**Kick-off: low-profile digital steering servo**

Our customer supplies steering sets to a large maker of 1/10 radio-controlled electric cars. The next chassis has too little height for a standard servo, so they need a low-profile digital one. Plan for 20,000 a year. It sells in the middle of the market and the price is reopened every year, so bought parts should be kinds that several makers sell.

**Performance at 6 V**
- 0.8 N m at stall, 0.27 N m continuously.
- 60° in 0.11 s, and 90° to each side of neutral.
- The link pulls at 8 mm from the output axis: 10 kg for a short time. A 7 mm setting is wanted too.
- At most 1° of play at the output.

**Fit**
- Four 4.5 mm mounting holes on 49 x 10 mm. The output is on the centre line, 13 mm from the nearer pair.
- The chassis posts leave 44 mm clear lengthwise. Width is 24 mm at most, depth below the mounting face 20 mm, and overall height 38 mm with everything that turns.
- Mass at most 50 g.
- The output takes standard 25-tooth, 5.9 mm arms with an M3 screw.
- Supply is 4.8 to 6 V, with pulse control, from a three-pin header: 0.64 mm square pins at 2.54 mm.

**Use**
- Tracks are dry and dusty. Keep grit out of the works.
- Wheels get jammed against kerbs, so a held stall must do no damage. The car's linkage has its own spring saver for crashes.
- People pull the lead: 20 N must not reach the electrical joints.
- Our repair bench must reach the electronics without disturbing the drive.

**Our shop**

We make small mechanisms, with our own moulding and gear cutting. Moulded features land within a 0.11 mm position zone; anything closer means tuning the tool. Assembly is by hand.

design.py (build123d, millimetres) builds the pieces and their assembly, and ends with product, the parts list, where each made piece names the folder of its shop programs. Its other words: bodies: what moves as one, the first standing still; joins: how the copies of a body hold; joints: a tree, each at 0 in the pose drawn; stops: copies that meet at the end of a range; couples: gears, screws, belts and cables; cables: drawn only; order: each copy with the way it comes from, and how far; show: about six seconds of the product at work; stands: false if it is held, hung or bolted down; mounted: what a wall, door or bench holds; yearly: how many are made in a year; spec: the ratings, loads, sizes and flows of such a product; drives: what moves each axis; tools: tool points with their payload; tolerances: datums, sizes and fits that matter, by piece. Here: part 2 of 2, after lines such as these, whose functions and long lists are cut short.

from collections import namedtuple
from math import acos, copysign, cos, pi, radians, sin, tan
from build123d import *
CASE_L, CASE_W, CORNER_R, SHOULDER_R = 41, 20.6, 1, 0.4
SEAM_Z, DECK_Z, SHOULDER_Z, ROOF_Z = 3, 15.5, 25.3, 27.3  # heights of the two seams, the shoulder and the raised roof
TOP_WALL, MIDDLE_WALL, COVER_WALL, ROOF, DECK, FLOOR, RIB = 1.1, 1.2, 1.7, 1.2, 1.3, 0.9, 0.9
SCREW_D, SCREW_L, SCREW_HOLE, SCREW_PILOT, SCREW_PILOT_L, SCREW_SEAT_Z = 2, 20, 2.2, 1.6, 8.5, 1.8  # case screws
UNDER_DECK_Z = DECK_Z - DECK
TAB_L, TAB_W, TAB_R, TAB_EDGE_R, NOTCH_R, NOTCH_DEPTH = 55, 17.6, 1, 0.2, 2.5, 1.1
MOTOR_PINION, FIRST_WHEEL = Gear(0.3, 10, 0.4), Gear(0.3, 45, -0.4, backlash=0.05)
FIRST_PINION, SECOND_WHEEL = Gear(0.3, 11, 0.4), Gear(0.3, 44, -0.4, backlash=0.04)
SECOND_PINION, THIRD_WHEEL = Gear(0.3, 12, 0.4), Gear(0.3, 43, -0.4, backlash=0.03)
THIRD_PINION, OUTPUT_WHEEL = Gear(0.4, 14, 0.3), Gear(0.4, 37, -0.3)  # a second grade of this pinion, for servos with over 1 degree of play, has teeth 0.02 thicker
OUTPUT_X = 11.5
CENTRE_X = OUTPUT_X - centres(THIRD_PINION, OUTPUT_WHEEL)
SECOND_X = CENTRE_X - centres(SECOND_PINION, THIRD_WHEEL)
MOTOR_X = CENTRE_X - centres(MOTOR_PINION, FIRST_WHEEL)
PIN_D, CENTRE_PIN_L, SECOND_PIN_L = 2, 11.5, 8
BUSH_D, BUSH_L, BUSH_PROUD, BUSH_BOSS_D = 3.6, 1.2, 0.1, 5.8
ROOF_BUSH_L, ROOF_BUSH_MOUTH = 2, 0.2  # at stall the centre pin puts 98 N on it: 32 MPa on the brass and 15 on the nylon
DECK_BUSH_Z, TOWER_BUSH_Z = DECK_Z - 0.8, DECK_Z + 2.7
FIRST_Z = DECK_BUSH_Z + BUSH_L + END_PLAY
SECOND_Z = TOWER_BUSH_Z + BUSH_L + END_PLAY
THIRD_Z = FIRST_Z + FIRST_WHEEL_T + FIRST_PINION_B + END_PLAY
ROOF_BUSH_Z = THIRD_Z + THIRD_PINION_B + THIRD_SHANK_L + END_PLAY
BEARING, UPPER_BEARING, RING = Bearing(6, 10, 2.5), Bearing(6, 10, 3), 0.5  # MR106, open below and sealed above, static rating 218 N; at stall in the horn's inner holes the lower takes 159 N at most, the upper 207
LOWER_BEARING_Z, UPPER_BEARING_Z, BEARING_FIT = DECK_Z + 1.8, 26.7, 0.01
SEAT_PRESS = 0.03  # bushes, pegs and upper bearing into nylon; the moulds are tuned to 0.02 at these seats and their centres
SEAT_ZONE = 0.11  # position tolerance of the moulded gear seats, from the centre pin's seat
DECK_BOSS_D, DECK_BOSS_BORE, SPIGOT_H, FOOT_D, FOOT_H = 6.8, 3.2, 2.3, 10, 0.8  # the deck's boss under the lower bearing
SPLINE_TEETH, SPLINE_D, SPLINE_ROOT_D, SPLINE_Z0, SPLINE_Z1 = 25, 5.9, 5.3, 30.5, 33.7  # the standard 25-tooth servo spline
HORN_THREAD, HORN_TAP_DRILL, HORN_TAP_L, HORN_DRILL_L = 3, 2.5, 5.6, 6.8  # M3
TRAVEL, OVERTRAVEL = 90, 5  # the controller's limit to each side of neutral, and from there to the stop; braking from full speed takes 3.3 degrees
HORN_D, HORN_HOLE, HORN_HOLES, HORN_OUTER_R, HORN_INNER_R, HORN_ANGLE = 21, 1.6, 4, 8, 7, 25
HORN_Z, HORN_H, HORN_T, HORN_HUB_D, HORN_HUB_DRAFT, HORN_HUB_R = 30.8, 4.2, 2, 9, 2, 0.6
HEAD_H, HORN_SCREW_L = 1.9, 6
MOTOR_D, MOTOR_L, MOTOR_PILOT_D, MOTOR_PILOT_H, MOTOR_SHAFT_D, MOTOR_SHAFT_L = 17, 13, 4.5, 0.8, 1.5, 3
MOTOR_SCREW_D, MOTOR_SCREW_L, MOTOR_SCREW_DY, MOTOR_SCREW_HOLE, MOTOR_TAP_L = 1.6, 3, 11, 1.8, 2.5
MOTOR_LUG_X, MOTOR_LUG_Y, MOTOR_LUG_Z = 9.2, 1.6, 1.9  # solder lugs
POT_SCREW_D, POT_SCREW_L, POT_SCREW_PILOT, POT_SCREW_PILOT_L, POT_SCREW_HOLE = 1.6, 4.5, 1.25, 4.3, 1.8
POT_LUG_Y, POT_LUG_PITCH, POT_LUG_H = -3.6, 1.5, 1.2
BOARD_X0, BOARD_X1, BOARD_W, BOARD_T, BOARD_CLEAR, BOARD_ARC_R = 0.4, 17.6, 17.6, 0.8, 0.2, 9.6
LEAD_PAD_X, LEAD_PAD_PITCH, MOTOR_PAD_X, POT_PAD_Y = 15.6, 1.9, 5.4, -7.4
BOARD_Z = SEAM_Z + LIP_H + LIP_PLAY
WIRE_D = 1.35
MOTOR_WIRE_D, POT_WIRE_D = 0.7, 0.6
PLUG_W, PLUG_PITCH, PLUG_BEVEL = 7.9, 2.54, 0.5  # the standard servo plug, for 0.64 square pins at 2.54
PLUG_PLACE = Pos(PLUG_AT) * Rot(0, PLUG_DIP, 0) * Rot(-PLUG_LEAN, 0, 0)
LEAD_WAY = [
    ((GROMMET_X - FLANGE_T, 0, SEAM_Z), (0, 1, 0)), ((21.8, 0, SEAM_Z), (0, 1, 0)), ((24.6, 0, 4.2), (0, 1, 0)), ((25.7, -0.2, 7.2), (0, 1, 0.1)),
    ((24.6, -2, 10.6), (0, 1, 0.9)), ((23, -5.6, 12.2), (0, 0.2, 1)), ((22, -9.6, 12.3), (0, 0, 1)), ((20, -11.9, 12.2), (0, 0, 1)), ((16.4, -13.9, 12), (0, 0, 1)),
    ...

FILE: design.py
# Service loops, so that the board is wired outside the case and can be lifted out again
# The potentiometer's wires, 30 long, fold once between it and the board: (y, z). The motor's, 19 long, curl under the board: (x, y, z).
POT_WIRE_WAY = [(POT_LUG_Y, 9), (0, 9.1), (3, 9.2), (5.7, 9.3), (7.1, 8.7), (7.6, 7.4), (7.1, 6.2), (5.7, 5.6), (3.4, 6), (0, 6.5), (-3.4, 6.7), (-5.4, 6.7), (-6.8, 6.1), (POT_PAD_Y, BOARD_Z + BOARD_T)]
MOTOR_WIRE_WAY = [(MOTOR_X + MOTOR_LUG_X - 0.2, MOTOR_LUG_Y, MOTOR_LUG_Z), (2.6, 3.8, 1.9), (3.9, 6.1, 1.9), (6.3, 6.9, 1.8), (8.5, 6, 1.7), (9.4, 4, 1.6), (8.7, 2.2, 1.6),
                  (7.2, MOTOR_LUG_Y, 1.8), (5.9, MOTOR_LUG_Y, 2.6), (MOTOR_PAD_X, MOTOR_LUG_Y, BOARD_Z)]


def wire(d, finish, way):
    """A wire through these points; at each it heads halfway between the stretches before and after."""
    way = [Vector(point) for point in way]
    stretches = [(b - a).normalized() for a, b in zip(way, way[1:])]
    headings = [(a + b).normalized() for a, b in zip([stretches[0], *stretches], [*stretches, stretches[-1]])]
    return {"d": d, "finish": finish, "through": [["case", [round(v, 3) for v in point], [round(v, 3) for v in heading]] for point, heading in zip(way, headings)]}


def lead_core(k, finish):
    """One core of the lead, from its pad on the board to its contact in the plug: k is 1 for minus, 0 for plus and -1 for the signal."""
    way = [Vector(LEAD_PAD_X, k * LEAD_PAD_PITCH, BOARD_Z - WIRE_D / 2)]
    way += [Vector(at) + Vector(across).normalized() * k * WIRE_D for at, across in LEAD_WAY]
    way += [(PLUG_PLACE * Pos(x, 0, k * PLUG_PITCH)).position for x in (0, 3)]
    return wire(WIRE_D, finish, way)


CASE_PLASTIC, BRASS, STEEL = "#4c4f55 plastic", "brass C360", "case-hardening steel 16MnCr5"
POWDER_STEEL = "alloy steel 42CrMo4"  # as feedstock for metal injection moulding: MIM-4140 of ISO 22068
BALL_BEARING = "open ball bearing MR106 6 x 10 x 2.5"
SEALED_BEARING = "sealed ball bearing MR106-2RS 6 x 10 x 3"
MOTOR = "coreless DC motor 17 x 13, 6 V, 15500 rpm, stall 2 A and 7.2 mN m, knurled 1.5 shaft"
POTENTIOMETER = "servo potentiometer 5k, 220 degrees, 11 x 11, split tab shaft"
UP, DOWN = [0, 0, 1], [0, 0, -1]
SPLINE_TOP = SPLINE_Z1 - LOWER_BEARING_Z
LINK_ANGLES = [radians(HORN_ANGLE + k * 360 / HORN_HOLES) for k in range(HORN_HOLES)]
LINK_HOLES = [[OUTPUT_X + HORN_OUTER_R * cos(a), HORN_OUTER_R * sin(a), HORN_Z + HORN_H - HORN_T / 2] for a in LINK_ANGLES]
STALL_TORQUE, RATED_TORQUE = 0.8, 0.27  # N m at 6 V, which is 100 and 34 N in a link at the outer holes
MOTOR_STALL_TORQUE = 6.8  # mN m behind the bridge; it gives 2.3 continuously, at 0.64 A
# The gear seats of each case half, the centre pin's first: x, z and diameter.
ROOF_SEATS = [*[(x, ROOF_BUSH_Z + ROOF_BUSH_L / 2, BUSH_D - SEAT_PRESS) for x in (CENTRE_X, SECOND_X)], (OUTPUT_X, UPPER_BEARING_Z + UPPER_BEARING.width / 2, UPPER_BEARING.outside - SEAT_PRESS)]
DECK_SEATS = [*[(x, z + BUSH_L / 2, BUSH_D - SEAT_PRESS) for x, z in ((CENTRE_X, DECK_BUSH_Z), (SECOND_X, TOWER_BUSH_Z))],
              (MOTOR_X, UNDER_DECK_Z + MOTOR_PILOT_H / 2, MOTOR_PILOT_D + 2 * BEARING_FIT), (OUTPUT_X, LOWER_BEARING_Z + SPIGOT_H / 2, BEARING.bore - BEARING_FIT)]


def seat_tolerances(seats):
    """The datums are the seam, the centre pin's seat and the output's."""
    skins = [[x - d / 2, 0, z] for x, z, d in seats]
    return {"datums": [[0, (CASE_W - TOP_WALL) / 2, DECK_Z], skins[0], skins[-1]], "features": [{"at": at, "position": SEAT_ZONE} for at in skins]}


product = {
    "name": "Low-profile digital servo",
    "yearly": 20000,
    "pieces": {
        "Top case": {"folder": "top_case", "material": "PA6-GF30", "finish": CASE_PLASTIC},
        "Middle case": {"folder": "middle_case", "material": "PA6-GF30", "finish": CASE_PLASTIC},
        "Bottom cover": {"folder": "bottom_cover", "material": "PA6-GF30", "finish": CASE_PLASTIC},
        "Horn": {"folder": "horn", "material": "PA6", "finish": "#fbfbf8 plastic"},
        "Label": {"folder": "label", "material": "PET", "finish": "#9cc422 plastic"},
        "Output gear": {"folder": "output_gear", "material": POWDER_STEEL, "finish": "steel",
                        "threads": [{"male": False, "d": HORN_THREAD, "pitch": 0.5, "from": [0, 0, SPLINE_TOP], "to": [0, 0, SPLINE_TOP - HORN_TAP_L]}]},
        "Third wheel": {"folder": "third_wheel", "material": STEEL, "finish": "steel"},
        "Third pinion": {"folder": "third_pinion", "material": STEEL, "finish": "steel"},
        "Second wheel": {"folder": "second_wheel", "material": BRASS, "finish": "brass"},
        "Second pinion": {"folder": "second_pinion", "material": STEEL, "finish": "steel"},
        "First wheel": {"folder": "first_wheel", "material": "aluminium 7075-T6", "finish": "aluminium"},
        "First pinion": {"folder": "first_pinion", "material": STEEL, "finish": "steel"},
        "Motor pinion": {"folder": "motor_pinion", "material": BRASS, "finish": "brass"},
        "Bush": {"folder": "bush", "material": BRASS, "finish": "brass"},
        "Roof bush": {"folder": "roof_bush", "material": BRASS, "finish": "brass"},
        "Grommet": {"folder": "grommet", "material": "rubber NBR", "finish": "black rubber"},
        "Board": {"folder": "board", "material": "FR4", "finish": "green plastic"},
        "Motor": {"bought": MOTOR, "material": "steel", "finish": "zinc steel", "grams": 13.5,
                  "threads": [{"male": False, "d": MOTOR_SCREW_D, "pitch": 0.35, "from": [0, side * MOTOR_SCREW_DY / 2, 0], "to": [0, side * MOTOR_SCREW_DY / 2, -MOTOR_TAP_L]} for side in (1, -1)]},
        "Motor shaft": {"bought": MOTOR, "material": "steel", "finish": "steel", "grams": 0.2},
        "Potentiometer": {"bought": POTENTIOMETER, "material": "PBT-GF30", "finish": "black plastic", "grams": 1.2},
        "Potentiometer shaft": {"bought": POTENTIOMETER, "material": "acetal (POM)", "finish": "black plastic", "grams": 0.2},
        "Lower bearing inner": {"bought": BALL_BEARING, "material": "bearing steel 100Cr6", "finish": "steel", "grams": 0.2},
        "Lower bearing outer": {"bought": BALL_BEARING, "material": "bearing steel 100Cr6", "finish": "steel", "grams": 0.4},
        "Upper bearing inner": {"bought": SEALED_BEARING, "material": "bearing steel 100Cr6", "finish": "steel", "grams": 0.2},
        "Upper bearing outer": {"bought": SEALED_BEARING, "material": "bearing steel 100Cr6", "finish": "steel", "grams": 0.5},
        "Centre pin": {"bought": f"hardened and ground pin {PIN_D} h6 x {CENTRE_PIN_L}", "material": "bearing steel 100Cr6", "finish": "steel", "grams": 0.28},
        "Second pin": {"bought": f"hardened and ground pin {PIN_D} h6 x {SECOND_PIN_L}", "material": "bearing steel 100Cr6", "finish": "steel", "grams": 0.2},
        "Case screw": {"bought": f"TAPPING {SCREW_D}x{SCREW_L}"},
        "Motor screw": {"bought": f"ISO7045 M{MOTOR_SCREW_D}x{MOTOR_SCREW_L}"},  # set with thread-locking compound
        "Potentiometer screw": {"bought": f"TAPPING {POT_SCREW_D}x{POT_SCREW_L}"},
        "Horn screw": {"bought": "binding head screw M3 x 6, cross recess, JIS B 1111, with a nylon locking patch", "material": "steel", "finish": "chrome", "grams": 0.6,
                       "threads": [{"male": True, "d": HORN_THREAD, "pitch": 0.5, "from": [0, 0, 0], "to": [0, 0, -HORN_SCREW_L]}]},
        "Plug": {"bought": "servo plug housing, 3 ways at 2.54", "material": "PA6", "finish": "#d3d6c4 plastic", "grams": 0.2},
        "Contact": {"bought": "crimp socket contact for 0.64 square pins, 3 A, gold plated", "material": "phosphor bronze", "finish": "brass", "grams": 0.08},
    },
    "bodies": {
        "case": ["Middle case-1"],
        "output": ["Output gear-1", "Lower bearing outer-1", "Upper bearing inner-1", "Horn-1", "Horn screw-1", "Potentiometer shaft-1"],
        "third gear": ["Third pinion-1", "Third wheel-1"],
        "second gear": ["Second pinion-1", "Second wheel-1"],
        "first gear": ["First pinion-1", "First wheel-1"],
        "rotor": ["Motor shaft-1", "Motor pinion-1"],
    },
    "joins": [
        ["Bush-1", "Middle case-1", "press"], ["Bush-2", "Middle case-1", "press"], ["Roof bush-1", "Top case-1", "press"], ["Roof bush-2", "Top case-1", "press"],
        ["Motor pinion-1", "Motor shaft-1", "press"], ["First pinion-1", "First wheel-1", "press"], ["Second pinion-1", "Second wheel-1", "press"], ["Third pinion-1", "Third wheel-1", "press"],
        ["Lower bearing outer-1", "Output gear-1", "press"], ["Upper bearing outer-1", "Top case-1", "press"],
        ["Label-1", "Top case-1", "glue"], *[[f"Contact-{k}", "Plug-1", "snap"] for k in (1, 2, 3)],
    ],
    "joints": [
        {"name": "output", "type": "hinge", "on": "case", "moves": "output", "at": [OUTPUT_X, 0, UPPER_BEARING_Z], "axis": UP, "range": [-TRAVEL, TRAVEL]},
        {"name": "third gear", "type": "hinge", "on": "case", "moves": "third gear", "at": [CENTRE_X, 0, THIRD_Z], "axis": UP},
        {"name": "second gear", "type": "hinge", "on": "case", "moves": "second gear", "at": [SECOND_X, 0, SECOND_Z], "axis": UP},
        {"name": "first gear", "type": "hinge", "on": "case", "moves": "first gear", "at": [CENTRE_X, 0, FIRST_Z], "axis": UP},
        {"name": "rotor", "type": "hinge", "on": "case", "moves": "rotor", "at": [MOTOR_X, 0, UNDER_DECK_Z], "axis": UP},
    ],
    "stops": [{"joint": "output", "at": side * (TRAVEL + OVERTRAVEL), "between": ["Output gear-1", "Top case-1"]} for side in (-1, 1)],
    "couples": [
        {"follows": "third gear", "drive": "output", "ratio": -OUTPUT_WHEEL.teeth / THIRD_PINION.teeth, "between": ["Third pinion-1", "Output gear-1"]},
        {"follows": "second gear", "drive": "third gear", "ratio": -THIRD_WHEEL.teeth / SECOND_PINION.teeth, "between": ["Second pinion-1", "Third wheel-1"]},
        {"follows": "first gear", "drive": "second gear", "ratio": -SECOND_WHEEL.teeth / FIRST_PINION.teeth, "between": ["First pinion-1", "Second wheel-1"]},
        {"follows": "rotor", "drive": "first gear", "ratio": -FIRST_WHEEL.teeth / MOTOR_PINION.teeth, "between": ["Motor pinion-1", "First wheel-1"]},
    ],
    # Behind the bridge the motor stalls at 1.9 A: 6.8 mN m x 170 x 0.7 for the train gives 0.8 N m; 15500 rpm / 170 gives 60 degrees in 0.11 s.
    "drives": [{"joint": "output", "by": ["Motor-1", "Motor shaft-1"], "rated": RATED_TORQUE, "peak": STALL_TORQUE, "speed": 545, "brake": False}],
    # Payload, work and loads are the short-time figures at stall on 6 V, by which servos are sold; the link's continuous pull is 34 N.
    "tools": [{"on": "Horn-1", "at": LINK_HOLES[0], "payload_kg": 10}],
    # Rails: +6V, 4.8 to 6 V and 2 A at stall, from the receiver through the red and black cores to J1; +3V3, 10 mA, from regulator U2.
    # Signal: the white core, through J1 and a series resistor to controller U1. Taking the plug out stops the drive; there is no brake or stop button.
    # Motor: bridge Q1 to Q4 (4 A), by two wires from J2. Potentiometer: +3V3 and an analogue input of U1, by three wires from J3.
    # Stall: after 1 s of full drive without movement, U1 cuts the duty to the rated 0.64 A (1.2 W in the motor); after 10 s it shuts the bridge until the command changes.
    "cables": [
        lead_core(1, "black rubber"), lead_core(0, "#c8281e plastic"), lead_core(-1, "white plastic"),
        *[wire(MOTOR_WIRE_D, finish, [(x, side * y, z) for x, y, z in MOTOR_WIRE_WAY]) for side, finish in ((1, "#c8281e plastic"), (-1, "black plastic"))],
        *[wire(POT_WIRE_D, finish, [(OUTPUT_X + k * POT_LUG_PITCH, y, z) for y, z in POT_WIRE_WAY])
          for k, finish in ((-1, "#c8281e plastic"), (0, "yellow plastic"), (1, "green plastic"))],
    ],
    "order": [
        {"put": ["Middle case-1"]},
        {"put": ["Bush-1", "Bush-2"], "from": UP, "travel": 8},
        # The potentiometer comes with its three wires soldered on.
        {"put": ["Potentiometer-1", "Potentiometer shaft-1"], "from": DOWN, "travel": 22},
        {"put": ["Potentiometer screw-1"], "from": DOWN, "travel": 14},
        {"group": "first gear", "steps": [{"put": ["First wheel-1"]}, {"put": ["First pinion-1"], "from": UP, "travel": 4}]},
        {"put": ["@first gear"], "from": [0, 1, 0], "travel": 20},
        {"put": ["Centre pin-1"], "from": UP, "travel": 10},
        {"group": "motor", "steps": [{"put": ["Motor-1", "Motor shaft-1"]}, {"put": ["Motor pinion-1"], "from": UP, "travel": 4}]},
        {"put": ["@motor"], "from": DOWN, "travel": 18},
        {"put": ["Motor screw-1", "Motor screw-2"], "from": UP, "travel": 14},
        {"put": ["Second pin-1"], "from": UP, "travel": 10},
        {"group": "second gear", "steps": [{"put": ["Second wheel-1"]}, {"put": ["Second pinion-1"], "from": UP, "travel": 5}]},
        {"put": ["@second gear"], "from": UP, "travel": 10},
        {"group": "output", "steps": [{"put": ["Output gear-1"]}, {"put": ["Lower bearing outer-1", "Lower bearing inner-1"], "from": DOWN, "travel": 5}]},
        {"put": ["@output"], "from": UP, "travel": 10},
        {"group": "third gear", "steps": [{"put": ["Third wheel-1"]}, {"put": ["Third pinion-1"], "from": DOWN, "travel": 4}]},
        {"put": ["@third gear"], "from": UP, "travel": 14},
        {"group": "top", "steps": [{"put": ["Top case-1"]}, {"put": ["Roof bush-1", "Roof bush-2"], "from": DOWN, "travel": 12},
                                   {"put": ["Upper bearing outer-1", "Upper bearing inner-1"], "from": DOWN, "travel": 15}]},
        # A thin bead of soft sealant goes along the deck's edge first, outside the lip.
        {"put": ["@top"], "from": UP, "travel": 21},
        # All eight wires are soldered to the board outside the case and set in silicone, the lead with its grommet on.
        # The loops fold as the board is pushed onto its pegs; the motor's wires then go onto its lugs, which lie open beside the board.
        {"group": "board", "steps": [{"put": ["Board-1"]}, {"put": ["Grommet-1"], "from": [1, 0, 0], "travel": 6}]},
        {"put": ["@board"], "from": DOWN, "travel": 14},
        {"put": ["Bottom cover-1"], "from": DOWN, "travel": 8},
        {"put": [f"Case screw-{k}" for k in (1, 2, 3, 4)], "from": DOWN, "travel": 24},
        {"put": ["Label-1"], "from": UP, "travel": 8},
        {"put": ["Horn-1"], "from": UP, "travel": 6},
        {"put": ["Horn screw-1"], "from": UP, "travel": 9},
        {"group": "plug", "steps": [{"put": ["Plug-1"]}, {"put": ["Contact-1", "Contact-2", "Contact-3"], "from": list(-Plane(PLUG_PLACE).x_dir), "travel": 14}]},
        {"put": ["@plug"], "from": [0, 1, 0], "travel": 10},
    ],
    "show": [{"move": {"output": 45}, "seconds": 0.8}, {"move": {"output": -45}, "seconds": 1.2}, {"move": {"output": TRAVEL}, "seconds": 1.4},
             {"move": {"output": -TRAVEL}, "seconds": 1.6}, {"move": {"output": 0}, "seconds": 1}],
    "spec": {
        "size": [TAB_L, None, None],
        "grams": 47,
        "volts": 6, "watts": 12,
        "mates": [["Output gear-1", "M3"]],
        "work": [{"drive": "rotor", "by": "motor", "out": "output", "travel": 2 * TRAVEL, "newtons": 1000 * STALL_TORQUE, "rated": MOTOR_STALL_TORQUE}],
        "loads": [{"joint": "output", "newton_metres": STALL_TORQUE},
                  *[{"on": "Horn-1", "newtons": 1000 * STALL_TORQUE / HORN_OUTER_R, "way": [-sin(a), cos(a), 0], "at": at} for a, at in zip(LINK_ANGLES, LINK_HOLES)]],
    },
    "tolerances": {"Top case": seat_tolerances(ROOF_SEATS), "Middle case": seat_tolerances(DECK_SEATS)},
    "stands": False,
    "mounted": ["Top case-1"],
}
